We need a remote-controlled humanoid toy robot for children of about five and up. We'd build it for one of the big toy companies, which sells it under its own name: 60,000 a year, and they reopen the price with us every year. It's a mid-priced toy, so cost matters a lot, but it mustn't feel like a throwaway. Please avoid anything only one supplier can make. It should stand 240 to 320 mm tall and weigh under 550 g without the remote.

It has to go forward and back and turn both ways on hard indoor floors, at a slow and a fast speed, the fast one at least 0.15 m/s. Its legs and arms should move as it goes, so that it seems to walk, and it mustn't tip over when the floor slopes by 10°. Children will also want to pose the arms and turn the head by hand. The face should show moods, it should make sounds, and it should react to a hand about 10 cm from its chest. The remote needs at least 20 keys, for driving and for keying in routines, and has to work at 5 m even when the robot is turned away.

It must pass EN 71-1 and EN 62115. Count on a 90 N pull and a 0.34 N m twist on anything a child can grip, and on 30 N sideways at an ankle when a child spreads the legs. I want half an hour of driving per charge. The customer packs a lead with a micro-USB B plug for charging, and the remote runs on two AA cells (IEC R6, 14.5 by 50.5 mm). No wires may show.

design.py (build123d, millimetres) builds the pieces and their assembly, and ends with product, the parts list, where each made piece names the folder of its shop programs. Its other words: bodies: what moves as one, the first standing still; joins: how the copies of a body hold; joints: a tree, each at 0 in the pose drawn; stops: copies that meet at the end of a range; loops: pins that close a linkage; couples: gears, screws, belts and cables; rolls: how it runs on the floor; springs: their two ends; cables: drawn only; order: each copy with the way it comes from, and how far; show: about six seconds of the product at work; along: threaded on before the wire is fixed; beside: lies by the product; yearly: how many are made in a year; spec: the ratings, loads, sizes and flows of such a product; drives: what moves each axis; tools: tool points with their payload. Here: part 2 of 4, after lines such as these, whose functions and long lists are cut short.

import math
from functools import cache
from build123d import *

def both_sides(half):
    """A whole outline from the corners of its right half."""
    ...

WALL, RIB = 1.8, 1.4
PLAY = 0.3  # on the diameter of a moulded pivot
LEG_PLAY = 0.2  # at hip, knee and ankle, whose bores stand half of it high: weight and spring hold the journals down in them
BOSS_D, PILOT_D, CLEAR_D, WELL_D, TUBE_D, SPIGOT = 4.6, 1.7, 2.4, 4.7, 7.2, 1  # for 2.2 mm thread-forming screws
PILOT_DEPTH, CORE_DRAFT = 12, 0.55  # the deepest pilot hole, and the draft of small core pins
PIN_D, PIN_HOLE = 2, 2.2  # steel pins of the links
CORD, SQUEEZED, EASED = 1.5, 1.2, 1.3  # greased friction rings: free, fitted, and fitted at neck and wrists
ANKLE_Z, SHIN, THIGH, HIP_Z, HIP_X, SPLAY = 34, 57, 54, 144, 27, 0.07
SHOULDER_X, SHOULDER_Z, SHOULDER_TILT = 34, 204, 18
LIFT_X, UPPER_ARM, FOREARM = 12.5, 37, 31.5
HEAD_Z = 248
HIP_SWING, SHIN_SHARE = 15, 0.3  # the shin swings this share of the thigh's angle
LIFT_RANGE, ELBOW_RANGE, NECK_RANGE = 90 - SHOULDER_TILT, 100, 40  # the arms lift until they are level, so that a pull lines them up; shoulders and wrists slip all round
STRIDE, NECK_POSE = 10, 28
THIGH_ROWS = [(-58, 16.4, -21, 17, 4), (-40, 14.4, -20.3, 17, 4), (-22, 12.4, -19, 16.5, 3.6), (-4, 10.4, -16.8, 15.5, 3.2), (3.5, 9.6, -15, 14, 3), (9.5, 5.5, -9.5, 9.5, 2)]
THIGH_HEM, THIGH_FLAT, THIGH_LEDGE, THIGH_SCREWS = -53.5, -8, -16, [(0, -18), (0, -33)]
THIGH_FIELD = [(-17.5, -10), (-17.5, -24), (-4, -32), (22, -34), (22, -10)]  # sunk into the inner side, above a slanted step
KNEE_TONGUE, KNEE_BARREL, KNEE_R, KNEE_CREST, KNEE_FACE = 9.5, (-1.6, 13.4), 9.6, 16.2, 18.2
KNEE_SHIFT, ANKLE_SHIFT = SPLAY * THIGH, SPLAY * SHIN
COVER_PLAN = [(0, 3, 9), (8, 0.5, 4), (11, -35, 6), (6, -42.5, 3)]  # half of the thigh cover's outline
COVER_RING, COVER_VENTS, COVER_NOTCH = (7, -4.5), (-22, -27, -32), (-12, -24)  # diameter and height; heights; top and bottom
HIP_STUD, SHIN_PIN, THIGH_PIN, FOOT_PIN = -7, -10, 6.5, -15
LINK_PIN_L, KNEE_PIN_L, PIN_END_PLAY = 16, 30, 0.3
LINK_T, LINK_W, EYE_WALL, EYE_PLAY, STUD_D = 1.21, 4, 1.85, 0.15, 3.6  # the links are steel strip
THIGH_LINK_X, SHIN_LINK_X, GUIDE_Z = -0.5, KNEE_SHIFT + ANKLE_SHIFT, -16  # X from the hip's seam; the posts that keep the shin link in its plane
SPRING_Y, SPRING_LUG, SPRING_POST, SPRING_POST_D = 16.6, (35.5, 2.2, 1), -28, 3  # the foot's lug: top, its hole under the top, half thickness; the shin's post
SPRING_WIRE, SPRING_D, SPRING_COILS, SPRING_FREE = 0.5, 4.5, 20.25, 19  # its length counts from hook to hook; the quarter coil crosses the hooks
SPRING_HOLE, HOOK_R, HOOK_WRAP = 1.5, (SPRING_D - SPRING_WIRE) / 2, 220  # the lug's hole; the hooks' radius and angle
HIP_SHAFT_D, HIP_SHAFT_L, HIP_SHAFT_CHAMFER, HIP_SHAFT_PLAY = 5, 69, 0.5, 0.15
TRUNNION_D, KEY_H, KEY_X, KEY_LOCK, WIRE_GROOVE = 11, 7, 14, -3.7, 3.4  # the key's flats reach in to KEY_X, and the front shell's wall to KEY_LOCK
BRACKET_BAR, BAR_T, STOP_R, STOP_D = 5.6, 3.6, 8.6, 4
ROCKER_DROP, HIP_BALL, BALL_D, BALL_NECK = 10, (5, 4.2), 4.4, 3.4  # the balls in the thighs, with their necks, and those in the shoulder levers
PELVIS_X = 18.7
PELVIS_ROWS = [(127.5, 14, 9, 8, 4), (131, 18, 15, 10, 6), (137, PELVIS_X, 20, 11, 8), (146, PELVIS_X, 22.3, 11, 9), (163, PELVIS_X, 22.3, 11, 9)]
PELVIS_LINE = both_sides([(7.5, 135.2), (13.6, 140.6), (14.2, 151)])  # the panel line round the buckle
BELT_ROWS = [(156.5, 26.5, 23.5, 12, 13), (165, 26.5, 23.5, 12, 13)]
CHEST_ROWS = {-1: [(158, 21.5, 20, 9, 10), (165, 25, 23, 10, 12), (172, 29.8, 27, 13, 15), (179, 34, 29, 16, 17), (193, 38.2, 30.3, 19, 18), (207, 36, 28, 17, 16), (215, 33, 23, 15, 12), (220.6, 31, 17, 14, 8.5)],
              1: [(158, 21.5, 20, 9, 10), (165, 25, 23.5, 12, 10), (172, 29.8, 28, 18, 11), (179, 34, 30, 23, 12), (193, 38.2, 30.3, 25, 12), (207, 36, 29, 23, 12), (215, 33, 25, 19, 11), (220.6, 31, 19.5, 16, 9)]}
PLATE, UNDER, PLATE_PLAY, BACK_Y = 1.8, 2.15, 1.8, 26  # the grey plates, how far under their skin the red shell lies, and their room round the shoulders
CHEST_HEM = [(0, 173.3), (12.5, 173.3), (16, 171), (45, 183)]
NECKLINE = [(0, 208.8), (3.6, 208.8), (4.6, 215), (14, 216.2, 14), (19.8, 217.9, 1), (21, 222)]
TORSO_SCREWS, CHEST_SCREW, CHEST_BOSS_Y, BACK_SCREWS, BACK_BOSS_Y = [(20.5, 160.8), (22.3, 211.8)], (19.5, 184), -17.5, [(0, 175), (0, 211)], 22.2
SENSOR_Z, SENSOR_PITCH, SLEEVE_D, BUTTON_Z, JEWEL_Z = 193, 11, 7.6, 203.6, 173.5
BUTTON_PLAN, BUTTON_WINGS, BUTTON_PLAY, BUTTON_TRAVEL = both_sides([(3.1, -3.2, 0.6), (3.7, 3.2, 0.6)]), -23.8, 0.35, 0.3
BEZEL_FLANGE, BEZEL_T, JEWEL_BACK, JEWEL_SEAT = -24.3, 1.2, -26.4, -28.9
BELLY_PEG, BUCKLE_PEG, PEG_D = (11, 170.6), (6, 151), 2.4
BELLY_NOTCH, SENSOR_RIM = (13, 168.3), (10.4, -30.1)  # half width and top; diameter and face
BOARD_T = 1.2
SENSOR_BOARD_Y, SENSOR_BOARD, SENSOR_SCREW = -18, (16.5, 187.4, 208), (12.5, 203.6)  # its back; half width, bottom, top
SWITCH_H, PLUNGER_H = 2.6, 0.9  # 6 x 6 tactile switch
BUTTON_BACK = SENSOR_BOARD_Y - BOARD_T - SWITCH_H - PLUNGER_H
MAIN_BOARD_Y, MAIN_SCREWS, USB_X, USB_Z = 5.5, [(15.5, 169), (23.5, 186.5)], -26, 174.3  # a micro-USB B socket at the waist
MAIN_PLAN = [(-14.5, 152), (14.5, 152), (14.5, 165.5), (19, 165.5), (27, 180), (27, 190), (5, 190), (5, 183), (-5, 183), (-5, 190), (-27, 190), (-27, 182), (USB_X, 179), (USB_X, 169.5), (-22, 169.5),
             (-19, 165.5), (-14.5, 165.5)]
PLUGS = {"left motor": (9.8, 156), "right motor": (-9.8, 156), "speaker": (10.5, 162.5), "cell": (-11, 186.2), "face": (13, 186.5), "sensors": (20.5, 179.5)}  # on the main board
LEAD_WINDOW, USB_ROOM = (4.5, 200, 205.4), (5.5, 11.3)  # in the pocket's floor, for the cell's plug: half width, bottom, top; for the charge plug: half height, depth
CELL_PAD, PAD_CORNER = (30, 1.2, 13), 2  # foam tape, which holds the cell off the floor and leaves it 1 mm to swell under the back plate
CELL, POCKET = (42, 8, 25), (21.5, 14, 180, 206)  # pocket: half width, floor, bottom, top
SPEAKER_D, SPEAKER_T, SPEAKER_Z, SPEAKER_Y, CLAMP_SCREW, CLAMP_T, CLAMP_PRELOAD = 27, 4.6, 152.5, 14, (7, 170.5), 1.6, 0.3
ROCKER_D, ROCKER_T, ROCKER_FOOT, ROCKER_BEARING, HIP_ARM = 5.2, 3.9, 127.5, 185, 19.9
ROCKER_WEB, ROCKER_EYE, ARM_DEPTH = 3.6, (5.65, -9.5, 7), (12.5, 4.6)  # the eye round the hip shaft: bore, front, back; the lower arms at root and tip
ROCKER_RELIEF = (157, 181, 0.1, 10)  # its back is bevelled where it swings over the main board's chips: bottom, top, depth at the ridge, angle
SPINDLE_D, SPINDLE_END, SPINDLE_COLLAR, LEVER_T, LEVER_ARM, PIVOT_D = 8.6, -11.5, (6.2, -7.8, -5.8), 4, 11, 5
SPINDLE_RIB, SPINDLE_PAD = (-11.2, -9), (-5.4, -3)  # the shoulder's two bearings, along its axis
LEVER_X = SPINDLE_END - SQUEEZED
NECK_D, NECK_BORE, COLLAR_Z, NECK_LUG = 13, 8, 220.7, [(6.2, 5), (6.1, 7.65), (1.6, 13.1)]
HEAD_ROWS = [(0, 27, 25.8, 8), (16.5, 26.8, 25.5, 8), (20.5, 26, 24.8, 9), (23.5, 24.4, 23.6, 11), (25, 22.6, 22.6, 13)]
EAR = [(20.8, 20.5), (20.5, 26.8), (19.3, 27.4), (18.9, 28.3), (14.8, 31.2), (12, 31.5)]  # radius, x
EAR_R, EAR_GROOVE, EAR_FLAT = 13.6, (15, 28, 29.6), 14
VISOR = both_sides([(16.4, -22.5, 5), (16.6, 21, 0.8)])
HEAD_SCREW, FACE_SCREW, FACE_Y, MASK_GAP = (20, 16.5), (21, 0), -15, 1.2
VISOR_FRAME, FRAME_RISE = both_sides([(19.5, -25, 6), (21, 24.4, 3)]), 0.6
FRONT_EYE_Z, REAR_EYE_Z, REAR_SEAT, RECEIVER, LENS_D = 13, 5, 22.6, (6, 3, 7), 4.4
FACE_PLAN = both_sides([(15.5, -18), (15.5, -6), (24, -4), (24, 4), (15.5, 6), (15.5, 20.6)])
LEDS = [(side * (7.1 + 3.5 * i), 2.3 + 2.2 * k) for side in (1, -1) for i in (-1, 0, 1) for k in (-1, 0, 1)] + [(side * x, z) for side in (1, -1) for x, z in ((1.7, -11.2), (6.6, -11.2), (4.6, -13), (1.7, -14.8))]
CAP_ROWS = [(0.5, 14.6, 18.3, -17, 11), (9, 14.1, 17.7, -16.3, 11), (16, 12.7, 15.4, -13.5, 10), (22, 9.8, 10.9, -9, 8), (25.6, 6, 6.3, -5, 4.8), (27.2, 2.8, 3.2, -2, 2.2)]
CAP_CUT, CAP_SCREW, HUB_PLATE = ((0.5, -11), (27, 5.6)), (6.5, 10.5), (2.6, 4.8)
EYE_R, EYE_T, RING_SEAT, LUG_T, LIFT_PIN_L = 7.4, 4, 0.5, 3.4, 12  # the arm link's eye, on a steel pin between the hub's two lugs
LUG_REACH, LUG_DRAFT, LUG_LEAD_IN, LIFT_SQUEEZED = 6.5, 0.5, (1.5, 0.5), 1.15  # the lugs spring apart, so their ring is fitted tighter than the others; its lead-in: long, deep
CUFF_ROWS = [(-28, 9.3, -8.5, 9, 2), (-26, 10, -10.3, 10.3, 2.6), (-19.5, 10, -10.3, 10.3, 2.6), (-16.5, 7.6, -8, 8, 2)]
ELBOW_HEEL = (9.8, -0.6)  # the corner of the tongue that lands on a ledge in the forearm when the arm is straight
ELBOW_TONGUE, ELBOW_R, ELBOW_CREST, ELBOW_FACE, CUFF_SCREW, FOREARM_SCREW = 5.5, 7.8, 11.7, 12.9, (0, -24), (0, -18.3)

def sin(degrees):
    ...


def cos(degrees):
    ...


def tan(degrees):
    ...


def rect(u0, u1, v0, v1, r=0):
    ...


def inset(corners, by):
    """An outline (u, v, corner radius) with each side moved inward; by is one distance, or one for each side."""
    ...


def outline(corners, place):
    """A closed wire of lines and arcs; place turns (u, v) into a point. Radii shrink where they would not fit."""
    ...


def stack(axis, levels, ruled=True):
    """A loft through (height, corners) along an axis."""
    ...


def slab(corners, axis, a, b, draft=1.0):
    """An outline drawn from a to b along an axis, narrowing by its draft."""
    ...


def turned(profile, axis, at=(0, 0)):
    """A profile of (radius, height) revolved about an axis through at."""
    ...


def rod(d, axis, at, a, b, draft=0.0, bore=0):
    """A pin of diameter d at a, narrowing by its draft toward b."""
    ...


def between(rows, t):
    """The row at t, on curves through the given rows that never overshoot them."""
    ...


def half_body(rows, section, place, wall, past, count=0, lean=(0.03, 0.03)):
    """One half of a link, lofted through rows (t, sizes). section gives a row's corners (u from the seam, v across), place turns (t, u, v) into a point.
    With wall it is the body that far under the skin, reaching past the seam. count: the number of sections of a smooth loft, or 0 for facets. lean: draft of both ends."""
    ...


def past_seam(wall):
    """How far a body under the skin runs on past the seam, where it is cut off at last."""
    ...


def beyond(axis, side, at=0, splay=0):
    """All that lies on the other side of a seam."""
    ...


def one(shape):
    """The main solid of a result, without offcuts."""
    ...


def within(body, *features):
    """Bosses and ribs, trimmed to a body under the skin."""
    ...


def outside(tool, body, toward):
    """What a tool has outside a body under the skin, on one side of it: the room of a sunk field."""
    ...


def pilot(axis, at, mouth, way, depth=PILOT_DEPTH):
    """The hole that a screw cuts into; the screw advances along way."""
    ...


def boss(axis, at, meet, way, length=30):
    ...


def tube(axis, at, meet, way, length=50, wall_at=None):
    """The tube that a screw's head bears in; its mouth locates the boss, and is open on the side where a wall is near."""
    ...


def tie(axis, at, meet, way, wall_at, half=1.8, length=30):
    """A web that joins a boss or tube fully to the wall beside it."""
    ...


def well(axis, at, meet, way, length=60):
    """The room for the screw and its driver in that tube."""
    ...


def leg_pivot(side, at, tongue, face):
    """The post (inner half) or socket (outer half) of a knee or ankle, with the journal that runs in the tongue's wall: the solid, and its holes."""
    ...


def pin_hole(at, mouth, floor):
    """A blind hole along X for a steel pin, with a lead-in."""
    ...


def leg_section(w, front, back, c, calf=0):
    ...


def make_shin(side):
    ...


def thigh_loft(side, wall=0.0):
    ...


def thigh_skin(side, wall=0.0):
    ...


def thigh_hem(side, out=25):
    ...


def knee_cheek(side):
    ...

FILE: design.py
@cache
def make_thigh(side):
    at_knee = lambda solids: [s.translate((KNEE_SHIFT, 0, 0)) for s in solids]
    with BuildPart() as thigh:
        add(thigh_skin(side))
        if side < 0:
            add(outside(slab(THIGH_FIELD, "X", THIGH_FLAT - 1, -25, -1), thigh_loft(side, 0.6), (side, 0, 0)), mode=Mode.SUBTRACT)
        add([thigh_skin(side, WALL), beyond("X", side, 0, SPLAY), thigh_hem(side)], mode=Mode.SUBTRACT)
        cup, hollow = knee_cheek(side)
        add(cup)
        add(hollow, mode=Mode.SUBTRACT)
        pivot, *holes = at_knee(leg_pivot(side, (0, -THIGH), KNEE_TONGUE, KNEE_FACE))
        pin_seat, pin_room = at_knee([slab(rect(3.5, KNEE_R - 1.1, -THIGH - 2.3, -THIGH + 2.3), "X", side * (KNEE_TONGUE + 0.4), side * (KNEE_FACE - 1.8), -0.6),
                                      pin_hole((THIGH_PIN, -THIGH), side * (KNEE_TONGUE + 0.4), side * (KNEE_PIN_L / 2 + PIN_END_PLAY))])
        clip = thigh_skin(side, WALL / 2)
        add([pivot, pin_seat, *within(clip, *((tube if side > 0 else boss)("X", at, -SPLAY * at[1], -1) for at in THIGH_SCREWS))])
        add([*holes, pin_room], mode=Mode.SUBTRACT)
        if side > 0:
            # The outer bearing of the hip, and the rib that keeps the link on its stud
            keeper, centre, end = THIGH_LINK_X + LINK_T / 2 + 0.3, (0, LEG_PLAY / 2), HIP_SHAFT_L / 2 - HIP_X
            bore = rod(HIP_SHAFT_D + LEG_PLAY, "X", centre, end + 0.3, keeper - 0.1, -CORE_DRAFT)
            add(within(clip, rod(HIP_SHAFT_D + 3.6, "X", centre, keeper, 15, -0.6), slab(rect(HIP_STUD - 2.5, HIP_STUD + 2, -7.2, -6), "X", keeper, 15, -0.6)))
            add(bore, mode=Mode.SUBTRACT)
            add([well("X", at, -SPLAY * at[1], -1) for at in THIGH_SCREWS], mode=Mode.SUBTRACT)
        else:
            # Hip bearing, the rocker's slot, and four stop pegs, two of which meet the bracket's bar at each end of the swing
            angle, wall = HIP_SWING + math.degrees(math.asin((BRACKET_BAR + STOP_D) / 2 / STOP_R)), THIGH_FLAT + WALL
            add(within(clip, *(rod(STOP_D, "X", (u * STOP_R * cos(angle), v * STOP_R * sin(angle)), wall - 0.5, wall + 2.2) for u in (1, -1) for v in (1, -1))))
            # A rib ties both bosses to the knee, and another ties the lower one to the front and back walls
            (_, upper), (_, lower), crest = *THIGH_SCREWS, KNEE_SHIFT - KNEE_TONGUE - 1
            add(within(clip, *(slab(plan, "X", crest, -20, -0.6) for plan in (rect(-RIB / 2, RIB / 2, KNEE_R - 1 - THIGH, lower - 1.5), rect(-RIB / 2, RIB / 2, lower + 1.5, upper - 1.5),
                                                                            rect(1.5, 25, lower - RIB / 2, lower + RIB / 2), rect(-25, -1.5, lower - RIB / 2, lower + RIB / 2)))))
            r = HIP_BALL[0] / 2 + 0.1
            slot = rect(-r, r, -ROCKER_DROP - r - 0.8, -ROCKER_DROP + r + 0.1, 2)
            add([rod(TRUNNION_D + LEG_PLAY, "X", (0, LEG_PLAY / 2), THIGH_FLAT - 1, wall + 0.5), slab(slot, "X", THIGH_FLAT - 1, wall + 0.5, 0)], mode=Mode.SUBTRACT)
    return thigh.part


def mirrored(piece):
    with BuildPart() as other:
        add(piece.mirror(Plane.YZ))
    return other.part


def make_left_shin_outer():
    return make_shin(1)


def make_left_shin_inner():
    return make_shin(-1)


def make_right_shin_outer():
    return mirrored(make_shin(1))


def make_right_shin_inner():
    return mirrored(make_shin(-1))


def make_left_thigh_outer():
    return make_thigh(1)


def make_left_thigh_inner():
    return make_thigh(-1)


def make_right_thigh_outer():
    return mirrored(make_thigh(1))


def make_right_thigh_inner():
    return mirrored(make_thigh(-1))


COVER_SLOPE = SPLAY + (THIGH_ROWS[1][1] - THIGH_ROWS[2][1]) / (THIGH_ROWS[2][0] - THIGH_ROWS[1][0])
COVER_X = THIGH_ROWS[2][1] + (COVER_SLOPE - SPLAY) * THIGH_ROWS[2][0] + 0.15


def cover_body(wall=0.0):
    """The thigh cover lies on the thigh's slanted side, and thickens toward the knee."""
    plan = inset(both_sides(COVER_PLAN), wall)
    level = lambda corners, h, grow: outline(corners, lambda y, z: Vector(COVER_X + h - (COVER_SLOPE + grow) * z, y, z))
    return Solid.make_loft([level(plan, -wall, 0), level(inset(plan, 0.7), 2.2 - wall, 0.035), level(inset(plan, 1.7 - wall / 2), 3 - wall, 0.035)], True)


def make_thigh_cover():
    with BuildPart() as cover:
        add(cover_body())
        # A sunk ring, three V-shaped vents and a notch in each edge; the same cover fits both legs
        marks = [rod(COVER_RING[0], "X", (0, COVER_RING[1]), 8, 25, -1, COVER_RING[0] - 2.8),
                 *(slab([(-5, z, 0.5), (0, z - 3, 1), (5, z, 0.5), (5, z - 2.2, 0.5), (0, z - 5.2, 1), (-5, z - 2.2, 0.5)], "X", 8, 25, -1) for z in COVER_VENTS),
                 *(slab(rect(*sorted((s * 7, s * 13)), *COVER_NOTCH[::-1], 0.8), "X", 8, 25, -1) for s in (1, -1))]
        add([outside(mark, cover_body(0.45), (1, 0, 0)) for mark in marks], mode=Mode.SUBTRACT)
        add(cover_body(RIB), mode=Mode.SUBTRACT)
        # Hollow hexagonal pegs, whose corners are 0.2 larger than the screw wells and crush in them
        for at in THIGH_SCREWS:
            tip = COVER_X - COVER_SLOPE * at[1] - 4.5
            r = WELL_D / 2 + (tip + SPLAY * at[1] - WALL) * tan(0.6) + 0.1
            levels = [(tip + h, [(at[0] + (r + grow) * cos(60 * k), at[1] + (r + grow) * sin(60 * k)) for k in range(6)]) for h, grow in ((0, -0.3), (0.5, 0), (12, 12 * tan(0.6)))]
            peg = one(stack("X", levels).cut(rod(2.3, "X", at, tip - 1, tip + 13, 0.6)))
            add(one(peg & cover_body(0.9).fuse(rod(6, "X", at, tip - 1, tip + 5))))
    return cover.part


# The links are as long as keeps the sole level at both ends of a stride
THIGH_LINK = math.hypot(THIGH * sin(STRIDE) + SHIN_PIN * cos(SHIN_SHARE * STRIDE) - HIP_STUD, THIGH * cos(STRIDE) - SHIN_PIN * sin(SHIN_SHARE * STRIDE))
SHIN_LINK = math.hypot(SHIN * sin(SHIN_SHARE * STRIDE) + FOOT_PIN - THIGH_PIN * cos(STRIDE), SHIN * cos(SHIN_SHARE * STRIDE) + THIGH_PIN * sin(STRIDE))


def link_eyes(length, top_pin):
    """Height and diameter of both eyes. They stand closer than the pins by their play, since the link is always pulled."""
    return [(-EYE_PLAY / 2, top_pin + EYE_PLAY), (EYE_PLAY / 2 - length, PIN_D + EYE_PLAY)]


def link_plan(eyes):
    w, ends = LINK_W / 2, []
    for (z, d), way in zip(eyes, (1, -1)):
        r = d / 2 + EYE_WALL
        ends += [(r, z + way * r, 0.9 * r), (r, z - way * 0.42 * r, 1.5), (w, z - way * (1.42 * r - w), 1)][::way]
    return both_sides(ends)


def make_link(eyes):
    with BuildPart() as link:
        with BuildSketch(Plane.YZ.offset(-LINK_T / 2)):
            add(Face(outline(link_plan(eyes), Vector)))
            for z, d in eyes:
                with Locations((0, z)):
                    Circle(d / 2, mode=Mode.SUBTRACT)
        extrude(amount=LINK_T, dir=(1, 0, 0))
    return link.part


THIGH_EYES, SHIN_EYES = link_eyes(THIGH_LINK, STUD_D), link_eyes(SHIN_LINK, PIN_D)


def make_thigh_link():
    return make_link(THIGH_EYES)


def make_shin_link():
    return make_link(SHIN_EYES)


def spring_ends(side):
    """Where the hooks of the ankle's spring lie, in the lug's hole and over the post, in the foot's coordinates."""
    top, drop, half = SPRING_LUG
    lug = Vector(0, SPRING_Y, top - drop + SPRING_HOLE / 2 + math.sqrt((HOOK_R - SPRING_WIRE / 2) ** 2 - half ** 2) - HOOK_R)
    post = Vector(0, SPRING_Y, SHIN + SPRING_POST).rotate(Axis.X, side * SHIN_SHARE * STRIDE) + Vector(0, 0, ANKLE_Z)
    return lug, post + (post - lug).normalized() * (SPRING_POST_D + SPRING_WIRE) / 2


SPRING_L = math.floor(max((post - lug).length for lug, post in map(spring_ends, (1, -1))))


def make_ankle_spring():
    with BuildPart() as hook:
        with BuildSketch(Plane.XY.offset(HOOK_R)) as wire:
            with Locations((HOOK_R, 0)):
                Circle(SPRING_WIRE / 2 - 0.02)
        revolve(axis=Axis((0, 0, HOOK_R), (0, 1, 0)), revolution_arc=HOOK_WRAP)
        extrude(wire.sketch, HOOK_R)
    with BuildPart() as spring:
        add(rod(SPRING_D, "Z", (0, 0), 2 * HOOK_R, SPRING_L - 2 * HOOK_R, 0, SPRING_D - 2 * SPRING_WIRE))
        add([hook.part, Pos(0, 0, SPRING_L) * Rot(180, 0, -90) * hook.part])
    return spring.part


def make_hip_shaft():
    with BuildPart() as shaft:
        Cylinder(HIP_SHAFT_D / 2, HIP_SHAFT_L)
        chamfer(shaft.edges().filter_by(GeomType.CIRCLE), HIP_SHAFT_CHAMFER)
    return shaft.part


BAR_X = THIGH_FLAT + WALL + 0.2


def bracket_bore():
    end, face, r = KEY_X - HIP_X, BAR_X + BAR_T, (HIP_SHAFT_D + HIP_SHAFT_PLAY) / 2
    wide = r + (face - end) * tan(CORE_DRAFT)
    return turned([(0, end - 0.1), (wide + 0.3, end - 0.1), (wide, end + 0.4), (r, face + 0.1), (0, face + 0.1)], "X")


def make_hip_bracket():
    pelvis, link, face = PELVIS_X - HIP_X, THIGH_LINK_X - LINK_T / 2 - 0.2, BAR_X + BAR_T
    end, r, stud = KEY_X - HIP_X, TRUNNION_D / 2, STUD_D / 2
    with BuildPart() as bracket:
        add(turned([(0, end), (r - 0.5, end), (r, end + 0.5), (r, face - 0.5), (r - 0.5, face), (0, face)], "X"))
        # Flats that key it between the pelvis's shelves, a wire groove above and below, and the notch by which the front shell locks it
        add([slab(rect(end - 1, pelvis + 0.1, -r - 1, r + 1), "Z", way * KEY_H / 2, way * (r + 1), 0) for way in (1, -1)], mode=Mode.SUBTRACT)
        add([slab(rect(end - 1, face + 1, -WIRE_GROOVE / 2, WIRE_GROOVE / 2), "Z", way * KEY_H / 2, way * (r + 1), -1) for way in (1, -1)], mode=Mode.SUBTRACT)
        add([slab(rect(pelvis - WALL - 0.3, pelvis + 0.1, -r - 1, KEY_LOCK), "Z", 0, way * KEY_H / 2, -0.6) for way in (1, -1)], mode=Mode.SUBTRACT)
        add([slab([(end - 0.1, way * (KEY_H / 2 - 0.6)), (end + 0.6, way * (KEY_H / 2 + 0.1)), (end - 0.1, way * (KEY_H / 2 + 0.1))], "Y", -r, r, 0) for way in (1, -1)], mode=Mode.SUBTRACT)
        add([slab(rect(BAR_X, face, -10.2, 10.2, 0.5), "Z", 0, way * BRACKET_BAR / 2) for way in (1, -1)])
        add(turned([(0, face - 1), (stud + 0.8, face - 1), (stud + 0.8, link), (stud, link), (stud, link + LINK_T + 1), (stud - 0.5, link + LINK_T + 1.8), (0, link + LINK_T + 1.8)], "X", (HIP_STUD, 0)))
        add(bracket_bore(), mode=Mode.SUBTRACT)
    return bracket.part


# ---------------------------------------------------------------- torso: side -1 is the front, 1 the back

def torso_section(w, d, face, corner, round=1.0):
    right = [(d - 0.1 * face, face, 8 * round), (d - corner, w - 0.035 * (d - corner), 5 * round), (0, w)]
    return [*((u, -v, *r) for u, v, *r in reversed(right)), (d, 0, 60 * round), *right]


def torso_half(rows, side, wall, count=0):
    return half_body(rows, torso_section if count else lambda *row: torso_section(*row, 0.5), lambda z, u, x: (x, side * u, z), wall, past_seam(wall) + rows[0][0] / 200, count)


@cache
def chest_skin(side, wall=0.0):
    """The grey plates' skin, with the flat faces for the shoulders."""
    shoulders = both_sides([(SHOULDER_X + (SHOULDER_Z - z) * tan(SHOULDER_TILT) - wall / cos(SHOULDER_TILT) + 15 * tan(1.5), z) for z in (140, 240)])
    return one(torso_half(CHEST_ROWS[side], side, wall, 17) & slab(shoulders, "Y", -side * 15, BACK_Y - wall if side > 0 else -40, 1.5))


@cache
def hips_skin(side, wall=0.0):
    return one(torso_half(PELVIS_ROWS, side, wall).fuse(torso_half(BELT_ROWS, side, wall)))


def cell_pocket(wall=0.0):
    half, floor, bottom, top = POCKET
    return slab(inset(rect(-half, half, bottom, top, 1), -wall), "Y", floor - wall, 32, -1)


@cache
def torso_skin(side, wall=0.0):
    crotch = turned([(0, ROCKER_FOOT - 1.7), (5, ROCKER_FOOT - 1.55), (8, ROCKER_FOOT + 0.6), (0, ROCKER_FOOT + 0.6)], "Z")
    collar = turned([(0, COLLAR_Z - 3), (12, COLLAR_Z - 3), (11, COLLAR_Z - 0.2), (6, COLLAR_Z), (0, COLLAR_Z)], "Z")
    body = one(hips_skin(side, wall).fuse(chest_skin(side, UNDER + wall), *([] if wall else [crotch, collar])))
    return one(body.cut(cell_pocket(wall))) if side > 0 else body


def shoulder_place(side):
    return Pos(side * SHOULDER_X, 0, SHOULDER_Z) * Rot(0, -side * SHOULDER_TILT, 0)


def spindle_bores(play=PLATE_PLAY):
    """Wide in the grey plates, so that only the red shell bears the arms."""
    return [rod(SPINDLE_D + play, "X", (0, 0), side * 2, side * (SPINDLE_RIB[0] - 0.5)).moved(shoulder_place(side)) for side in (1, -1)]


def key_slot(side, depth=30):
    """The gap for the hip brackets' flats, which it grips at their edges."""
    half = KEY_H / 2 + 0.07
    return slab(rect(-30, 30, HIP_Z - half, HIP_Z + half), "Y", -side, side * depth, 0.5)


def torso_notches(side):
    """Openings at the seam: neck, shoulders, hips with their wires, the rocker's bearings and arms, and the charge socket."""
    hips = [(PELVIS_X - 3, PELVIS_X + 1), (-PELVIS_X - 1, -PELVIS_X + 3)]
    keys = [one(rod(TRUNNION_D + 0.1, "X", (0, HIP_Z), *span) & key_slot(side, 30 if side > 0 else 0.05 - KEY_LOCK)) for span in hips]
    keys += [slab(rect(a - 2.5, b + 2.5, HIP_Z, HIP_Z + KEY_H / 2 + 1.6), "Y", -side, side * WIRE_GROOVE / 2) for a, b in hips]
    arms = [slab(rect(a - 1.5, b + 1.5, HIP_Z - ROCKER_DROP - 2.5, HIP_Z - ROCKER_DROP + 2.5), "Y", -side, side * 5.3) for a, b in hips]
    socket = [slab(rect(-34, -21.5, USB_Z - USB_ROOM[0] - 0.2, USB_Z + USB_ROOM[0] + 0.2), "Y", -1, USB_ROOM[1])] * (side > 0)
    return [rod(NECK_D + PLAY, "Z", (0, 0), COLLAR_Z - 6, COLLAR_Z + 1), rod(ROCKER_D + PLAY, "Z", (0, 0), ROCKER_FOOT - 0.15, ROCKER_BEARING + 2), *spindle_bores(PLAY), *keys, *arms, *socket]


def sensor_openings():
    """Through shell and chest plate: three sleeves, the bar between them, and the button."""
    return [*(rod(SLEEVE_D + 0.25, "Y", (k * SENSOR_PITCH, SENSOR_Z), -23, -34) for k in (-1, 0, 1)), slab(rect(-SENSOR_PITCH, SENSOR_PITCH, SENSOR_Z - 0.95, SENSOR_Z + 0.95), "Y", -23.1, -33, 0),
            slab([(x, z + BUTTON_Z, r) for x, z, r in inset(BUTTON_PLAN, -0.2)], "Y", -21, -34, 0)]


def pair(at):
    return [(at[0], at[1]), (-at[0], at[1])]


def chest_socket(at, grow=0.0):
    return rod(BOSS_D + 0.4 + 2 * grow, "Y", at, CHEST_BOSS_Y + grow, -32, -0.7)


def make_torso(side):
    screws = [at for screw in TORSO_SCREWS for at in pair(screw)]
    with BuildPart() as torso:
        add(torso_skin(side))
        add([torso_skin(side, WALL), beyond("Y", side)], mode=Mode.SUBTRACT)
        # Screw bosses, and the inner bearings of rocker and shoulders
        inside = [tube("Y", at, 0, -1, wall_at=None if at[1] > SHOULDER_Z else (0, 0)) if side > 0 else boss("Y", at, 0, -1) for at in screws]
        inside += [tie("Y", at, 0, side, toward, 3 if side > 0 else 1.8) for at in pair(TORSO_SCREWS[0]) for toward in ([(math.copysign(1, at[0]), 0)] if side > 0 else [(0, 1), (0, -1)])]
        inside += [slab(rect(-4.4, 4.4, ROCKER_BEARING - 0.7, ROCKER_BEARING + 0.7), "Y", 0, side * 30, -0.5)]
        ribs = [(SPINDLE_RIB, 0, -10.3, 9)] if side > 0 else [(SPINDLE_RIB, 0, -10.3, 6.4), (SPINDLE_RIB, -SPIGOT - 0.4, 5, 10)]  # they run up into the screws' tubes and bosses
        ribs += [((SPINDLE_RIB[1] - RIB, SPINDLE_RIB[1]), 0, -25, -9)]  # a strut down to the flank
        ribs += [(SPINDLE_PAD, 0, -16, 6.6), ((SPINDLE_RIB[0] + 0.5, SPINDLE_PAD[1] + 0.1), 0, -10.3, -8.5)]  # a pad on the wall, and a web that closes the two bearings into a box
        inside += [slab(rect(*sorted((s * a, s * b)), low, high), "Y", y, side * 30, -0.5).moved(shoulder_place(s)) for s in (1, -1) for (a, b), y, low, high in ribs]
        # Shelves above and below each hip bracket
        shelves = [slab(rect(*sorted((s * KEY_X, s * PELVIS_X)), HIP_Z - ROCKER_DROP + 2.7, HIP_Z + KEY_H / 2 + 3), "Y", 0, side * 30, -0.5) for s in (1, -1)]
        inside += [shelf for block in shelves for shelf in block.cut(key_slot(side, 31)).solids()]
        holes = torso_notches(side)
        if side < 0:
            inside += [chest_socket(at, RIB) for at in pair(CHEST_SCREW)] + [rod(BOSS_D, "Y", at, SENSOR_BOARD_Y - BOARD_T, -30, -1) for at in pair(SENSOR_SCREW)]
            inside += [slab(rect(-6, 6, BUTTON_Z - 1.8, BUTTON_Z + 1.8), "Y", BUTTON_WINGS, -30, -1)]
            holes += [slab(rect(-6.5, 6.5, BUTTON_Z - 2.2, BUTTON_Z + 2.2), "Y", BUTTON_BACK, BUTTON_WINGS - BUTTON_PLAY)]  # the face that the button's wings stop on
            holes += [*sensor_openings(), *(pilot("Y", at, SENSOR_BOARD_Y - BOARD_T, -1) for at in pair(SENSOR_SCREW)), *(rod(PEG_D + 0.1, "Y", at, -17, -30) for at in pair(BELLY_PEG) + pair(BUCKLE_PEG))]
            line = slab(inset(PELVIS_LINE, -0.3), "Y", -10, -25, -1).cut(slab(inset(PELVIS_LINE, [0.4, 0.4, -1, 0.4, 0.4, 0.4]), "Y", -9.5, -26, 0.5))
            holes += [one(one(line).cut(hips_skin(side, 0.4)))]
            holes += [cut for at in pair(CHEST_SCREW) for cut in (chest_socket(at), rod(CLEAR_D, "Y", at, -14, -19))]
        else:
            stop, plug_x, (half, bottom, top) = NECK_LUG[-1][0] * cos(NECK_RANGE) + NECK_LUG[-1][1] * sin(NECK_RANGE) + 0.07, PLUGS["cell"][0], LEAD_WINDOW
            inside += [boss("Y", at, MAIN_BOARD_Y, 1) for screw in MAIN_SCREWS for at in pair(screw)] + [boss("Y", at, SPEAKER_Y - SPEAKER_T, 1) for at in pair(CLAMP_SCREW)]
            inside += [rod(d, "Y", at, y, 30, -1) for at in BACK_SCREWS for d, y in ((BOSS_D, 15), (TUBE_D + 3, BACK_BOSS_Y - RIB))]
            inside += [slab(rect(*sorted((s * stop, s * (stop + 2.2))), COLLAR_Z - 7.2, COLLAR_Z), "Y", 2, 30, -0.5) for s in (1, -1)]
            inside += [tie("Y", at, POCKET[1] - WALL + 0.3, 1, (0, -1), 2.8) for at in pair(TORSO_SCREWS[1])]
            inside += [slab(rect(*sorted((s * (POCKET[0] + 1.2), s * (POCKET[0] + 3.6))), 196.8, 202), "Y", POCKET[1] - WALL + 0.3, 30, -0.5) for s in (1, -1)]  # webs from the pocket to the shoulders' ribs
            r = SPEAKER_D / 2
            inside += [turned([(r + 0.15, SPEAKER_Y - 2), (r + 1.3, SPEAKER_Y - 2), (r + 1.5, 30), (r - 1.3, 30), (r - 1, SPEAKER_Y), (r + 0.1, SPEAKER_Y)], "Y", (0, SPEAKER_Z))]
            inside += [slab(rect(*sorted((s * (r + 0.25), s * (r + 0.25 + RIB))), SPEAKER_Z, SPEAKER_Z + 4), "Y", MAIN_BOARD_Y, 30, -0.5) for s in (1, -1)]  # posts behind the motors' sockets
            holes += [well("Y", at, 0, -1) for at in screws] + [cut for at in BACK_SCREWS for cut in (pilot("Y", at, BACK_BOSS_Y, -1, 6), rod(TUBE_D + 0.4, "Y", at, BACK_BOSS_Y, 30, -1))]
            holes += [slab(rect(-7, 7, z - 0.8, z + 0.8, 0.7), "Y", 18, 26, 0) for z in (145, 149, 153)] + [slab(rect(plug_x - half, plug_x + half, bottom, top, 1), "Y", POCKET[1] - WALL - 0.5, POCKET[1] + 1, 0)]
        add(within(torso_skin(side, WALL / 2), *inside))
        add(holes, mode=Mode.SUBTRACT)
    return torso.part


def make_torso_front():
    return make_torso(-1)


def make_torso_back():
    return make_torso(1)


def plate_trims(side):
    """What is trimmed off a grey plate: below its hem, and the neckline."""
    hem, neck = (CHEST_HEM, NECKLINE) if side < 0 else ([(0, 170.2), (12, 170.2), (21, 178), (45, 183.5)], [(0, 216), *NECKLINE[3:]])
    corners = lambda line, far: both_sides([*line[1:], (line[-1][0], far)])
    return [slab(inset(corners(line, far), -0.35), "Y", -side * 2, side * 34, 0.7) for line, far in ((hem, 150), (neck, 230))]


JEWEL_FRAME = both_sides([(4.8, 166.6), (8.5, 171), (8.5, 174), (5, 178.8)])


def make_chest_plate():
    with BuildPart() as plate:
        add(chest_skin(-1))
        # The sunk field over the belly, and the channel down the middle
        fields = [both_sides([(16.6, 169), (8.6, 182.5)]), both_sides([(5.2, 185), (5.2, 187), (7.2, 189.5), (7.2, 197), (6, 199), (9, 218)])]
        add([one(slab(field, "Y", -14, -34, -2).cut(chest_skin(-1, 0.6))) for field in fields], mode=Mode.SUBTRACT)
        add([rod(12.5, "Y", (0, SENSOR_Z), -28, -30.8, 15), *(rod(SENSOR_RIM[0], "Y", at, -28.2, SENSOR_RIM[1], 8) for at in pair((SENSOR_PITCH, SENSOR_Z))), slab(JEWEL_FRAME, "Y", -24, JEWEL_BACK, 0)])
        add([chest_skin(-1, PLATE), beyond("Y", -1), *plate_trims(-1), *spindle_bores(), *sensor_openings()], mode=Mode.SUBTRACT)
        add([slab(JEWEL_FRAME, "Y", JEWEL_BACK, JEWEL_SEAT, 12), *within(chest_skin(-1, PLATE / 2), *(boss("Y", at, CHEST_BOSS_Y, -1) for at in pair(CHEST_SCREW)))])
        add([rod(PEG_D + 0.1, "Y", (0, JEWEL_Z + 1.5), -24, -30)], mode=Mode.SUBTRACT)
        add(one(chest_skin(-1, PLATE + 0.05) & slab(inset(JEWEL_FRAME, -1), "Y", -20, -30, 0)), mode=Mode.SUBTRACT)
    return plate.part


def make_back_plate():
    with BuildPart() as plate:
        add(chest_skin(1))
        add([chest_skin(1, PLATE), beyond("Y", 1), *plate_trims(1), *spindle_bores()], mode=Mode.SUBTRACT)
        add(within(chest_skin(1, PLATE / 2), *(rod(TUBE_D, "Y", at, BACK_BOSS_Y, 30, -1) for at in BACK_SCREWS)))
        add([well("Y", at, BACK_BOSS_Y, -1) for at in BACK_SCREWS], mode=Mode.SUBTRACT)
    return plate.part


def belly_trims():
    above = both_sides([*((x, z - 0.3) for x, z in CHEST_HEM[1:]), (45, 230)])
    hem, (half, top) = BELT_ROWS[1][0] + 0.5, BELLY_NOTCH
    below = both_sides([(45, 150), (45, hem), (half + 0.8, hem), (half, top + 0.3)])
    return [slab(inset(above, -0.35), "Y", 2, -34, 0.7), slab(below, "Y", 2, -34, 0.7)]


def make_belly_plate():
    with BuildPart() as plate:
        add(chest_skin(-1, 0.6))
        add([chest_skin(-1, UNDER - 0.06), beyond("Y", -1), *belly_trims()], mode=Mode.SUBTRACT)
        add(within(chest_skin(-1, PLATE / 2), *(rod(PEG_D, "Y", at, -19.5, -30) for at in pair(BELLY_PEG))))
    return plate.part


BUCKLE_WINGS = both_sides([(24, 154.8), (24, 160), (15, 161.3), (10.5, 164.2), (6.3, 164.2), (3.8, 158.5)])
BUCKLE_SHIELD = both_sides([(16.5, 151.5), (14.5, 159), (10, 164.4), (6.5, 164.4), (3.7, 158.4)])
BUCKLE_BOSS, BUCKLE_TAB = both_sides([(8.8, 146.7), (11.8, 151), (8.8, 155), (4.5, 155), (3.5, 153.6)]), both_sides([(3.8, 136), (7.2, 141), (7.4, 153)])


def apron(wall):
    """The belt's face, carried on down behind the buckle."""
    return torso_half([(146.4, *BELT_ROWS[0][1:]), BELT_ROWS[1]], -1, wall)


def make_buckle():
    with BuildPart() as buckle:
        add([one(apron(-proud) & slab(plan, "Y", -8, -30, 1.5)) for plan, proud in ((BUCKLE_WINGS, 1.3), (BUCKLE_SHIELD, 2.1))])
        add(stack("Y", [(-22.6, BUCKLE_BOSS), (-25.8, inset(BUCKLE_BOSS, 0.1)), (-26.4, inset(BUCKLE_BOSS, 0.7))]))
        add(apron(-0.15), mode=Mode.SUBTRACT)
        add(one(one(torso_half(PELVIS_ROWS, -1, -2) & slab(BUCKLE_TAB, "Y", -12, -30)).cut(torso_half(PELVIS_ROWS, -1, -0.15))))
        add([rod(PEG_D, "Y", at, -19.2, -24) for at in pair(BUCKLE_PEG)])
    return buckle.part


def make_jewel():
    with BuildPart() as jewel:
        with BuildSketch(Plane.XZ):
            RegularPolygon(4.7, 6)
        extrude(amount=1.2, taper=30)
        add(rod(PEG_D, "Y", (0, 1.5), 0, 2.4))
    return jewel.part


def make_bezel():
    board, flange = SENSOR_BOARD_Y - BOARD_T, BEZEL_FLANGE
    with BuildPart() as bezel:
        with BuildSketch(Plane.XZ.offset(-flange)):
            SlotCenterToCenter(2 * SENSOR_PITCH - 2, 11.2)
        extrude(amount=-BEZEL_T)
        for k, front, back_d in ((-1, -30, 8.4), (0, -31.2, 11), (1, -30, 8.4)):
            r = SLEEVE_D / 2
            add(turned([(0, board), (back_d / 2 - 0.1, board), (back_d / 2, flange + 0.6), (r, flange + 0.3), (r - 0.1, front + 0.3), (r - 0.4, front), (0, front)], "Y", (k * SENSOR_PITCH, 0)))
        add(slab(rect(-SENSOR_PITCH, SENSOR_PITCH, -0.8, 0.8), "Y", flange + 0.2, -29))
        for k, back_d in ((-1, 6.2), (0, 8.8), (1, 6.2)):
            add(turned([(0, board + 1), (back_d / 2, board + 1), (back_d / 2 - 0.06, flange + BEZEL_T), (2.62, flange + BEZEL_T), (2.72, -32), (0, -32)], "Y", (k * SENSOR_PITCH, 0)), mode=Mode.SUBTRACT)
    return bezel.part


def make_power_button():
    with BuildPart() as button:
        add(stack("Y", [(BUTTON_BACK, BUTTON_PLAN), (-29.3, inset(BUTTON_PLAN, 0.08)), (-29.9, inset(BUTTON_PLAN, 0.6))]))
        add(slab(rect(-5.6, 5.6, -1.6, 1.6, 0.5), "Y", BUTTON_BACK, BUTTON_WINGS, 0))
        add([slab(rect(-2.2, 2.2, *sorted((way * 0.6, way * 2.1)), 0.3), "Y", BUTTON_BACK + 1, -27.8, 0.6) for way in (1, -1)], mode=Mode.SUBTRACT)
    return button.part


def make_switch_body():
    with BuildPart() as body:
        Box(6, 6, SWITCH_H, align=(Align.CENTER, Align.CENTER, Align.MIN))
        add(rod(3.6, "Z", (0, 0), 1, SWITCH_H), mode=Mode.SUBTRACT)
    return body.part


def make_switch_plunger():
    with BuildPart() as plunger:
        add(rod(3.5, "Z", (0, 0), 1 + BUTTON_TRAVEL, SWITCH_H + PLUNGER_H))
    return plunger.part


def make_board(plan, holes):
    with BuildPart() as board:
        with BuildSketch() as blank:
            Polygon(*plan, align=None)
            fillet(blank.vertices(), 1)
            for x, y, d in holes:
                with Locations((x, y)):
                    Circle(d / 2, mode=Mode.SUBTRACT)
        extrude(amount=BOARD_T, dir=(0, 0, 1))
    return board.part


SENSOR_PLAN = [corner[:2] for corner in rect(-SENSOR_BOARD[0], *SENSOR_BOARD)]
SENSOR_HOLES = [(*at, CLEAR_D) for at in pair(SENSOR_SCREW)]
MAIN_HOLES = [(*at, CLEAR_D) for screw in MAIN_SCREWS for at in pair(screw)]


def make_sensor_board():
    return make_board(SENSOR_PLAN, SENSOR_HOLES)


def make_main_board():
    return make_board(MAIN_PLAN, MAIN_HOLES)


def make_cell():
    with BuildPart() as cell:
        Box(*CELL)
        fillet(cell.edges().filter_by(Axis.X), 2)
    return cell.part


def make_cell_pad():
    with BuildPart() as pad:
        with BuildSketch():
            RectangleRounded(CELL_PAD[0], CELL_PAD[2], PAD_CORNER)
        extrude(amount=CELL_PAD[1])
    return pad.part

def make_speaker():
    r = SPEAKER_D / 2
    with BuildPart() as speaker:
        with BuildSketch(Plane.XY):
            Polygon((0, -0.6), (r - 1.5, -0.6), (r - 1.5, 0), (r, 0), (r, -1.8), (7.5, -2.8), (7.5, -SPEAKER_T), (0, -SPEAKER_T), align=None)
        revolve(axis=Axis.Y)
    return speaker.part


def make_speaker_clamp():
    x, z = CLAMP_SCREW[0], CLAMP_SCREW[1] - SPEAKER_Z
    with BuildPart() as clamp:
        with BuildSketch(Plane.XZ) as plan:
            Polygon(*both_sides([(3.5, -4), (3.5, z - 9), (x + 3, z - 3), (x + 3, z + 2.6)]), align=None)
            fillet(plan.vertices(), 1.5)
            with Locations(*pair((x, z))):
                Circle(CLEAR_D / 2, mode=Mode.SUBTRACT)
        extrude(amount=CLAMP_T, dir=(0, -1, 0))
        add(rod(4, "Y", (0, 0), 0, CLAMP_PRELOAD, 30))  # the pip by which the leaf is bent against the speaker
    return clamp.part


def lever_ball():
    """Where the rocker's upper balls lie in the shoulder levers: x, z."""
    ball = (shoulder_place(1) * Pos(LEVER_X - LEVER_T / 2, 0, LEVER_ARM)).position
    return ball.X, ball.Z


def rocker_eye(end=ROCKER_WEB):
    return rod(ROCKER_EYE[0], "X", (0, HIP_Z), -ROCKER_WEB / 2 - 0.1, end, -CORE_DRAFT)


def rocker_web():
    """The web's outline, seen from the side: deepest at the eye, where the hip shaft bears it when both legs are pushed the same way."""
    _, front, back = ROCKER_EYE
    low = HIP_Z - ROCKER_DROP - 1.8
    return {-1: [(0, low), (-6, low), (front, HIP_Z - 5), (front, HIP_Z + 5), (-ROCKER_D / 2, ROCKER_BEARING - 3), (0, ROCKER_BEARING - 2)],
            1: [(0, low), (6, low), (back, HIP_Z - 5), (back, HIP_Z + 3), (ROCKER_T / 2 - 0.2, HIP_Z + 8), (0, HIP_Z + 8)]}


def make_rocker():
    low, (top_x, top), (root, tip) = HIP_Z - ROCKER_DROP, lever_ball(), ARM_DEPTH
    blades = [both_sides([(3, ROCKER_FOOT + 2.1), (8, low - 1.5), (7.5, low)]), both_sides([(4, HIP_Z + 4.5), (4, ROCKER_BEARING - 1.1)]),
              both_sides([(3.6, ROCKER_BEARING + 1.1), (3.6, top - 6), (top_x - 4.5, top - 1.9), (top_x - 4.5, top + 1.9), (8, top + 1.9), (0, top - 4.5)])]
    arms = [(y, rect(-x, x, low - ROCKER_T / 2 + y * tan(0.6), low + ROCKER_T / 2 - y * tan(0.6))) for y, x in ((0, HIP_ARM - 1.9), (tip / 2, HIP_ARM - 2), (root / 2, 2.5))]
    with BuildPart() as rocker:
        for way, corners in rocker_web().items():
            add([*(slab(blade, "Y", 0, way * ROCKER_T / 2) for blade in blades), stack("Y", [(way * y, section) for y, section in arms])])
            add(one(slab(corners, "X", -3, 3, 0) & slab(rect(-ROCKER_WEB / 2, ROCKER_WEB / 2, ROCKER_FOOT, ROCKER_BEARING), "Y", 0, way * 12, 0.6)))
        add([rod(ROCKER_D, "Z", (0, 0), ROCKER_FOOT, ROCKER_FOOT + 2.6), rod(ROCKER_D, "Z", (0, 0), ROCKER_BEARING - 1.6, ROCKER_BEARING + 1.6)])
        for at, (d, neck), length in (((HIP_ARM, low), HIP_BALL, 3), ((top_x, top), (BALL_D, BALL_NECK), 6)):
            for x, z in pair(at):
                add(rod(neck, "X", (0, z), x - math.copysign(length, x), x - math.copysign(0.5, x)))
                with Locations((x, 0, z)):
                    Sphere(d / 2, rotation=(0, 90, 0))
        *span, depth, bevel = ROCKER_RELIEF
        relief = slab(rect(-6, 6, *span), "Y", 0, 2, -45)
        add([rocker_eye(), *(Pos(0, ROCKER_T / 2 - depth) * Rot(0, 0, way * bevel) * relief for way in (1, -1))], mode=Mode.SUBTRACT)
    return rocker.part


# ---------------------------------------------------------------- head

def head_section(h, d, r):
    return [(0, h), (d - 8.5, h - 0.7, r), (d + 4.2, 0, 2.2 * (h - r)), (d - 8.5, 0.7 - h, r), (0, -h)]


@cache
def head_loft(side, wall=0.0):
    return half_body([(-x, *sizes) for x, *sizes in HEAD_ROWS[:0:-1]] + HEAD_ROWS, head_section, lambda x, u, z: (x, side * u, z), wall, past_seam(wall), 17)


def ears(profile):
    return [turned([(0, s * profile[0][1]), *((r, s * x) for r, x in profile), (0, s * profile[-1][1])], "X") for s in (1, -1)]


NECK_FLANGE = CHEST_ROWS[1][-1][0] - UNDER - WALL - 0.1 - EASED - HEAD_Z  # its top, from the head's centre


def visor_window(play=0.0):
    return slab(inset(VISOR, play - 0.1), "Y", -12, -30, 0.7)


def head_openings():
    """At the seam: the neck's bore, and the hollow of each ear with the groove for its disc."""
    r, inner, outer = EAR_GROOVE
    return [rod(NECK_BORE, "Z", (0, 0), NECK_FLANGE - 2.5, -20),
            *ears([(19, 20), (18.7, 25.2), (17.2, 26.2), (EAR_R - 0.8, 26.6), (EAR_R - 0.8, inner), (r, inner + 0.05), (r, outer - 0.05), (EAR_R, outer), (EAR_R, 33)])]


def rear_window():
    """Flared, so that the receiver's lens sees 50 degrees to each side."""
    r = LENS_D / 2 + 0.15
    return turned([(0, REAR_SEAT - 0.1), (r, REAR_SEAT - 0.1), (r, REAR_SEAT + 1.2), (r + 3 * tan(50), REAR_SEAT + 4.2), (0, REAR_SEAT + 4.2)], "Y", (0, REAR_EYE_Z))


def make_head(side):
    r, inner, outer = EAR_GROOVE
    screws, shoulder, flange = [(x, way * z) for x, z in pair(HEAD_SCREW) for way in (1, -1)], COLLAR_Z + 0.02 - HEAD_Z, NECK_FLANGE - 1.5
    neck = turned([(0, flange - 0.1), (8.6, flange + 0.1), (8.6, NECK_FLANGE - 0.06), (NECK_D / 2, NECK_FLANGE), (NECK_D / 2, shoulder), (8.4, shoulder + 0.08), (9, shoulder + 1.4), (0, shoulder + 1.4)], "Z")
    with BuildPart() as head:
        add([head_loft(side), *ears(EAR), neck])
        if side < 0:
            add(one(head_loft(side, -FRAME_RISE) & slab(VISOR_FRAME, "Y", -8, -30, 2)))
        add([head_loft(side, WALL), beyond("Y", side), *head_openings()], mode=Mode.SUBTRACT)
        clip = head_loft(side, WALL / 2)
        add(within(clip, *((tube if side > 0 else boss)("Y", at, 0, -1) for at in screws)))
        add([slab(rect(s * inner - 0.5 * s, s * outer + 0.1 * s, EAR_FLAT + 0.1, r + 0.3), "Y", 0, side * 5.4, 0) for s in (1, -1)])  # keys for the ears
        if side > 0:
            add(stack("Y", [(y, rect(-x, x, flange + 0.05 + y * tan(0.6), NECK_FLANGE - 0.03 - y * tan(0.6))) for x, y in NECK_LUG]))  # its flanks stop the neck
            w, _, h = RECEIVER
            seat = rect(-w / 2 - 0.15, w / 2 + 0.15, REAR_EYE_Z - h / 2 - 0.15, REAR_EYE_Z + h / 2 + 0.15)
            add(within(clip, slab(inset(seat, -1.2), "Y", REAR_SEAT - 1.2, 30, -1)))
            add([*(well("Y", at, 0, -1) for at in screws), slab(seat, "Y", REAR_SEAT, REAR_SEAT - 2, -1), rear_window()], mode=Mode.SUBTRACT)
        else:
            add(within(clip, *(boss("Y", at, FACE_Y - MASK_GAP, -1) for at in pair(FACE_SCREW)), *(tie("Y", at, -4, -1, (math.copysign(1, at[0]), 0), 1.5) for at in screws)))
            add(visor_window(), mode=Mode.SUBTRACT)
    return head.part


def make_head_front():
    return make_head(-1)


def make_head_back():
    return make_head(1)


def make_visor():
    with BuildPart() as visor:
        add(one(head_loft(-1, 0.3) & visor_window(0.12)))
        add(one(head_loft(-1, WALL + 0.08) & slab(rect(-18.3, 18.3, -13, 13, 1), "Y", -17, -29, 0.6)))
        add(head_loft(-1, 3), mode=Mode.SUBTRACT)
    return visor.part


def make_led_mask():
    back, front = FACE_Y - MASK_GAP, FACE_Y - MASK_GAP - RIB
    with BuildPart() as mask:
        with BuildSketch(Plane.XZ.offset(-back)):
            RectangleRounded(34, 34.5, 1)
            RectangleRounded(36, 22, 1)
            with Locations(*LEDS):
                Circle(0.7, mode=Mode.SUBTRACT)
            with Locations((0, FRONT_EYE_Z)):
                RectangleRounded(7, 5.4, 0.5, mode=Mode.SUBTRACT)
        extrude(amount=back - front)
        add([slab(rect(-16.9, 16.9, *sorted((way * 16.2, way * 20.3)), 0.8), "Y", back, FACE_Y, 0) for way in (1, -1)])  # blinds, stepped back to clear the visor
        # Ears that the board's screws clamp, and rails that hold the visor against its window
        for s in (1, -1):
            add(slab(rect(*sorted((s * 14, s * 23.8)), -3, 3, 0.8), "Y", FACE_Y, back, 0))
            add(one(head_loft(-1, 3.08) & slab(rect(*sorted((s * 16.3, s * 17.7)), -10, 10), "Y", front + 0.5, -26)))
        add([slab(rect(-13, 13, z - 0.6, z + 0.6), "Y", FACE_Y, back - 0.3, 0) for z in (-4.5, 9)])
        add([rod(CLEAR_D, "Y", at, FACE_Y + 1, back - 0.1) for at in pair(FACE_SCREW)], mode=Mode.SUBTRACT)
    return mask.part


FACE_HOLES = [(*at, CLEAR_D) for at in pair(FACE_SCREW)]


def make_face_board():
    return make_board(FACE_PLAN, FACE_HOLES)


def make_receiver():
    with BuildPart() as receiver:
        Box(*RECEIVER, align=(Align.CENTER, Align.MAX, Align.CENTER))
        with BuildSketch(Plane.XY) as lens:
            Rectangle(LENS_D / 2, 2.7, align=Align.MIN)
            fillet(lens.vertices().group_by(Axis.Y)[-1].sort_by(Axis.X)[-1], LENS_D / 2 - 0.2)
        revolve(axis=Axis.Y)
    return receiver.part


def make_ear():
    r, inner, outer = EAR_GROOVE
    with BuildPart() as ear:
        with BuildSketch(Plane.XY):
            with BuildLine():
                Polyline((30.6, 0), (30.6, 1.5), (29.9, EAR_R - 1.8), (inner + 0.15, EAR_R - 1.6), (inner + 0.15, r - 0.2), (outer - 0.15, r - 0.2), (outer - 0.15, EAR_R - 0.12), (31.4, EAR_R - 0.2))
                ThreePointArc((31.4, EAR_R - 0.2), (32.3, EAR_R / 2), (32.6, 1.5))
                Polyline((32.6, 1.5), (32.6, 0), (30.6, 0))
            make_face()
        revolve(axis=Axis.X)
        add(slab(rect(-9, 9, EAR_FLAT, r + 1), "X", inner, outer, 0), mode=Mode.SUBTRACT)
        add([rod(1.1, "X", (radius * cos(360 * k / count), radius * sin(360 * k / count)), 31.9, 33) for radius, count in ((2.8, 6), (5.6, 12)) for k in range(count)], mode=Mode.SUBTRACT)
    return ear.part


# ---------------------------------------------------------------- arms

def cap_body(wall=0.0):
    first, last, levels = CAP_ROWS[0][0] - wall, CAP_ROWS[-1][0] - wall, []
    for k in range(15):
        share = sin(5 * k) / sin(70)
        depth, top, bottom, r = between(CAP_ROWS, first + (last + wall - first) * share)
        levels.append((first + (last - first) * share, inset(rect(-depth, depth, bottom, top, r), wall * (1 - 0.6 * share ** 3))))
    return stack("X", levels, False)


def cap_opening():
    (x0, z0), (x1, z1) = CAP_CUT
    return slab([(2 * x0 - x1, 2 * z0 - z1), (2 * x1 - x0, 2 * z1 - z0), (2 * x1 - x0, 2 * z0 - z1)], "Y", -20, 20, 0)


def make_shoulder_cap():
    with BuildPart() as cap:
        add(cap_body())
        add([cap_body(WALL), cap_opening()], mode=Mode.SUBTRACT)
        add(within(cap_body(WALL / 2), *(boss("X", at, HUB_PLATE[1] - 0.05, 1) for at in pair(CAP_SCREW))))
        # Two ribs that keep the lift pin in the hub's lugs
        ribs = [slab(rect(*sorted((way * (LIFT_PIN_L / 2 + 0.3), way * 16)), 0.4, 1.6), "X", LIFT_X - 2.5, 28, -0.6) for way in (1, -1)]
        add([one(rib.cut(cap_opening())) for rib in within(cap_body(WALL / 2), *ribs)])
    return cap.part


LUG_RELIEF = (LIFT_X - HUB_PLATE[1]) * tan(LUG_DRAFT)  # how far each lug's face has fallen back at the pin; the ring pushes the eye over by as much
HUB_LUG = RING_SEAT - EYE_T / 2 + LUG_RELIEF - LIFT_SQUEEZED  # the face of the lug that the ring is squeezed against


def clevis_gap():
    """The room between the hub's lugs; it opens by its draft, and at its mouth by the lead-in that rides over the ring."""
    root, (long, deep) = HUB_PLATE[1], LUG_LEAD_IN
    mouth = LIFT_X + LUG_REACH - long
    levels = [(root, 0), (mouth, 0), (mouth + 2 * long, 2 * deep), (LIFT_X + 30, 2 * deep)]
    return stack("X", [(x, inset(rect(HUB_LUG + LUG_RELIEF - flare, EYE_T / 2, -7.4, 7.6), (root - x) * tan(LUG_DRAFT))) for x, flare in levels])


@cache
def make_left_shoulder_hub():
    inner, outer = HUB_PLATE
    tip, r, (collar, back, face) = LEVER_X - LEVER_T, SPINDLE_D / 2, SPINDLE_COLLAR
    with BuildPart() as hub:
        add([slab(rect(inner, outer, -9, 16), "Y", 0, way * 12, 0.6) for way in (1, -1)])
        add(slab(both_sides([(0, -8), (7.5, -7.5, 2), (10, 0, 10), (9.6, 12.3, 3), (0, 14.8, 20)]), "X", 0, 6, 0), mode=Mode.INTERSECT)
        # The spindle, with a collar either side of the torso's wall
        add(turned([(0, tip), (PIVOT_D / 2, tip), (PIVOT_D / 2, SPINDLE_END), (r, SPINDLE_END + 0.03), (r, back), (collar, back + 0.05), (collar, face - 0.05), (r, face),
                    (r, 0.2), (6.5, 0.3), (6.5, inner + 0.5), (0, inner + 0.5)], "X"))
        # The two lugs between which the upper arm lifts
        lugs, faces = [(outer - 1, -7), (LIFT_X + LUG_REACH, -7, 6), (LIFT_X + LUG_REACH, 7.2, 6), (outer - 1, 7.2)], (HUB_LUG - LUG_T, EYE_T / 2 + LUG_T)
        add([slab(lugs, "Y", 0, face) for face in faces])
        bore = PIVOT_D / 2 + 0.03
        add([clevis_gap(), turned([(0, faces[0]), (bore + 0.3, faces[0]), (bore, faces[0] + 0.4), (bore, faces[1] - 0.4), (bore + 0.3, faces[1]), (0, faces[1])], "Y", (LIFT_X, 0))], mode=Mode.SUBTRACT)
        add([slab(rect(-8.8, 2.2, -1.9, 1.9, 1), "Y", 0, way * 8, -1) for way in (1, -1)], mode=Mode.SUBTRACT)
        add([pilot("X", (0, 0), tip, 1, 6.6), *(rod(CLEAR_D, "X", at, 0, 6) for at in pair(CAP_SCREW))], mode=Mode.SUBTRACT)
    return hub.part


def make_right_shoulder_hub():
    return mirrored(make_left_shoulder_hub())


def make_shoulder_lever():
    back, slot = LEVER_X - LEVER_T, BALL_D / 2 + 0.15
    with BuildPart() as lever:
        add(slab(both_sides([(6, -6, 6), (6, 3, 6), (4.6, 8, 3), (4.4, LEVER_ARM + 2.6, 1)]), "X", LEVER_X, back, 0.6))
        add([rod(PIVOT_D + PLAY, "X", (0, 0), back - 1, LEVER_X + 1, 0.6), slab(rect(-slot, slot, LEVER_ARM - 3.4, LEVER_ARM + 6, 1.8), "X", back - 1, LEVER_X + 1, 0.6)], mode=Mode.SUBTRACT)
    return lever.part


def link_stem(grow=0.0):
    """The arm link's waist, which the upper arm's halves close on."""
    top = CUFF_ROWS[-1][0]
    return [slab(inset(rect(-3.5, 3.5, top - WALL - 1, top + 1), -grow), "Y", 0, way * (4 + grow)) for way in (1, -1)]


def make_arm_link():
    top = CUFF_ROWS[-1][0]
    neck, head = rect(-5.8, 5.8, top + 0.1, -EYE_R - 0.6), rect(-5.2, 5.2, top - WALL - 1.8, top - WALL - 0.3)
    with BuildPart() as link:
        with BuildSketch(Plane.XZ):
            Circle(EYE_R)
            with Locations((0, -EYE_R)):
                Rectangle(9, 5)
            # A heel and a horn, which land on the hub's plate at the two ends of the lift
            for turn, low, high in ((0, -8.6, -2.5), (-LIFT_RANGE, 2.5, 9.5)):
                add(Face(outline(rect(HUB_PLATE[1] - LIFT_X + 0.02, -1, low, high, 0.6), Vector)).rotate(Axis.Z, turn))
        extrude(amount=EYE_T / 2, both=True)
        add([*link_stem(), *(slab(plan, "Y", 0, way * depth) for plan, depth in ((neck, 6), (head, 4.5)) for way in (1, -1))])
        add([slab(rect(s * 2.3 - 1.5, s * 2.3 + 1.5, top + 1.8, -EYE_R - 2.3, 0.6), "Y", way * 1, way * 7, -1) for s in (1, -1) for way in (1, -1)], mode=Mode.SUBTRACT)
        add([slab(rect(-2.1, 2.1, top - WALL - 0.6, top + 0.4, 0.5), "Y", way * 1, way * 7, -1) for way in (1, -1)], mode=Mode.SUBTRACT)
        # The pin's bore, and a seat for the friction ring in each face, so that one link fits both arms
        add([rod(PIVOT_D + 0.2, "Y", (0, 0), -3, 3), *(rod(PIVOT_D + 2 * CORD + 0.5, "Y", (0, 0), way * (EYE_T / 2 - RING_SEAT), way * 3, -1) for way in (1, -1))], mode=Mode.SUBTRACT)
    return link.part


def arm_half(rows, side, wall, count=0):
    return half_body(rows, leg_section, lambda z, u, y: (side * u, y, z), wall, past_seam(wall), count)


@cache
def upper_arm_skin(side, wall=0.0):
    start, end = -side * (past_seam(wall) + 0.4), side * (ELBOW_TONGUE - wall)
    barrel = rod(2 * (ELBOW_R - wall + 0.1), "X", (0, -UPPER_ARM), start, end, 1.5)
    heel_y, heel_z = ELBOW_HEEL
    tongue = [(-6.2, heel_z - UPPER_ARM), (heel_y, heel_z - UPPER_ARM), (7, CUFF_SCREW[1] + 2 * wall), (-6.2, CUFF_SCREW[1] + 2 * wall)]
    return one(arm_half(CUFF_ROWS, side, wall).fuse(barrel, slab(inset(tongue, wall), "X", start, end)))


def upper_arm_notch(side):
    top = CUFF_ROWS[-1][0]
    return slab(rect(-4.15, 4.15, top - WALL - 1, top + 1), "X", -side, side * 3.6, 0.6)


def make_upper_arm(side):
    with BuildPart() as arm:
        add(upper_arm_skin(side))
        add([upper_arm_skin(side, WALL), beyond("X", side), upper_arm_notch(side)], mode=Mode.SUBTRACT)
        add(within(upper_arm_skin(side, WALL / 2), (boss if side > 0 else tube)("X", CUFF_SCREW, 0, 1)))
        add([rod(PIVOT_D + (0.25 if side > 0 else -0.15), "X", (0, -UPPER_ARM), 0, side * 7), *([well("X", CUFF_SCREW, 0, 1)] if side < 0 else [])], mode=Mode.SUBTRACT)
    return arm.part


def make_upper_arm_left():
    return make_upper_arm(1)


def make_upper_arm_right():
    return make_upper_arm(-1)
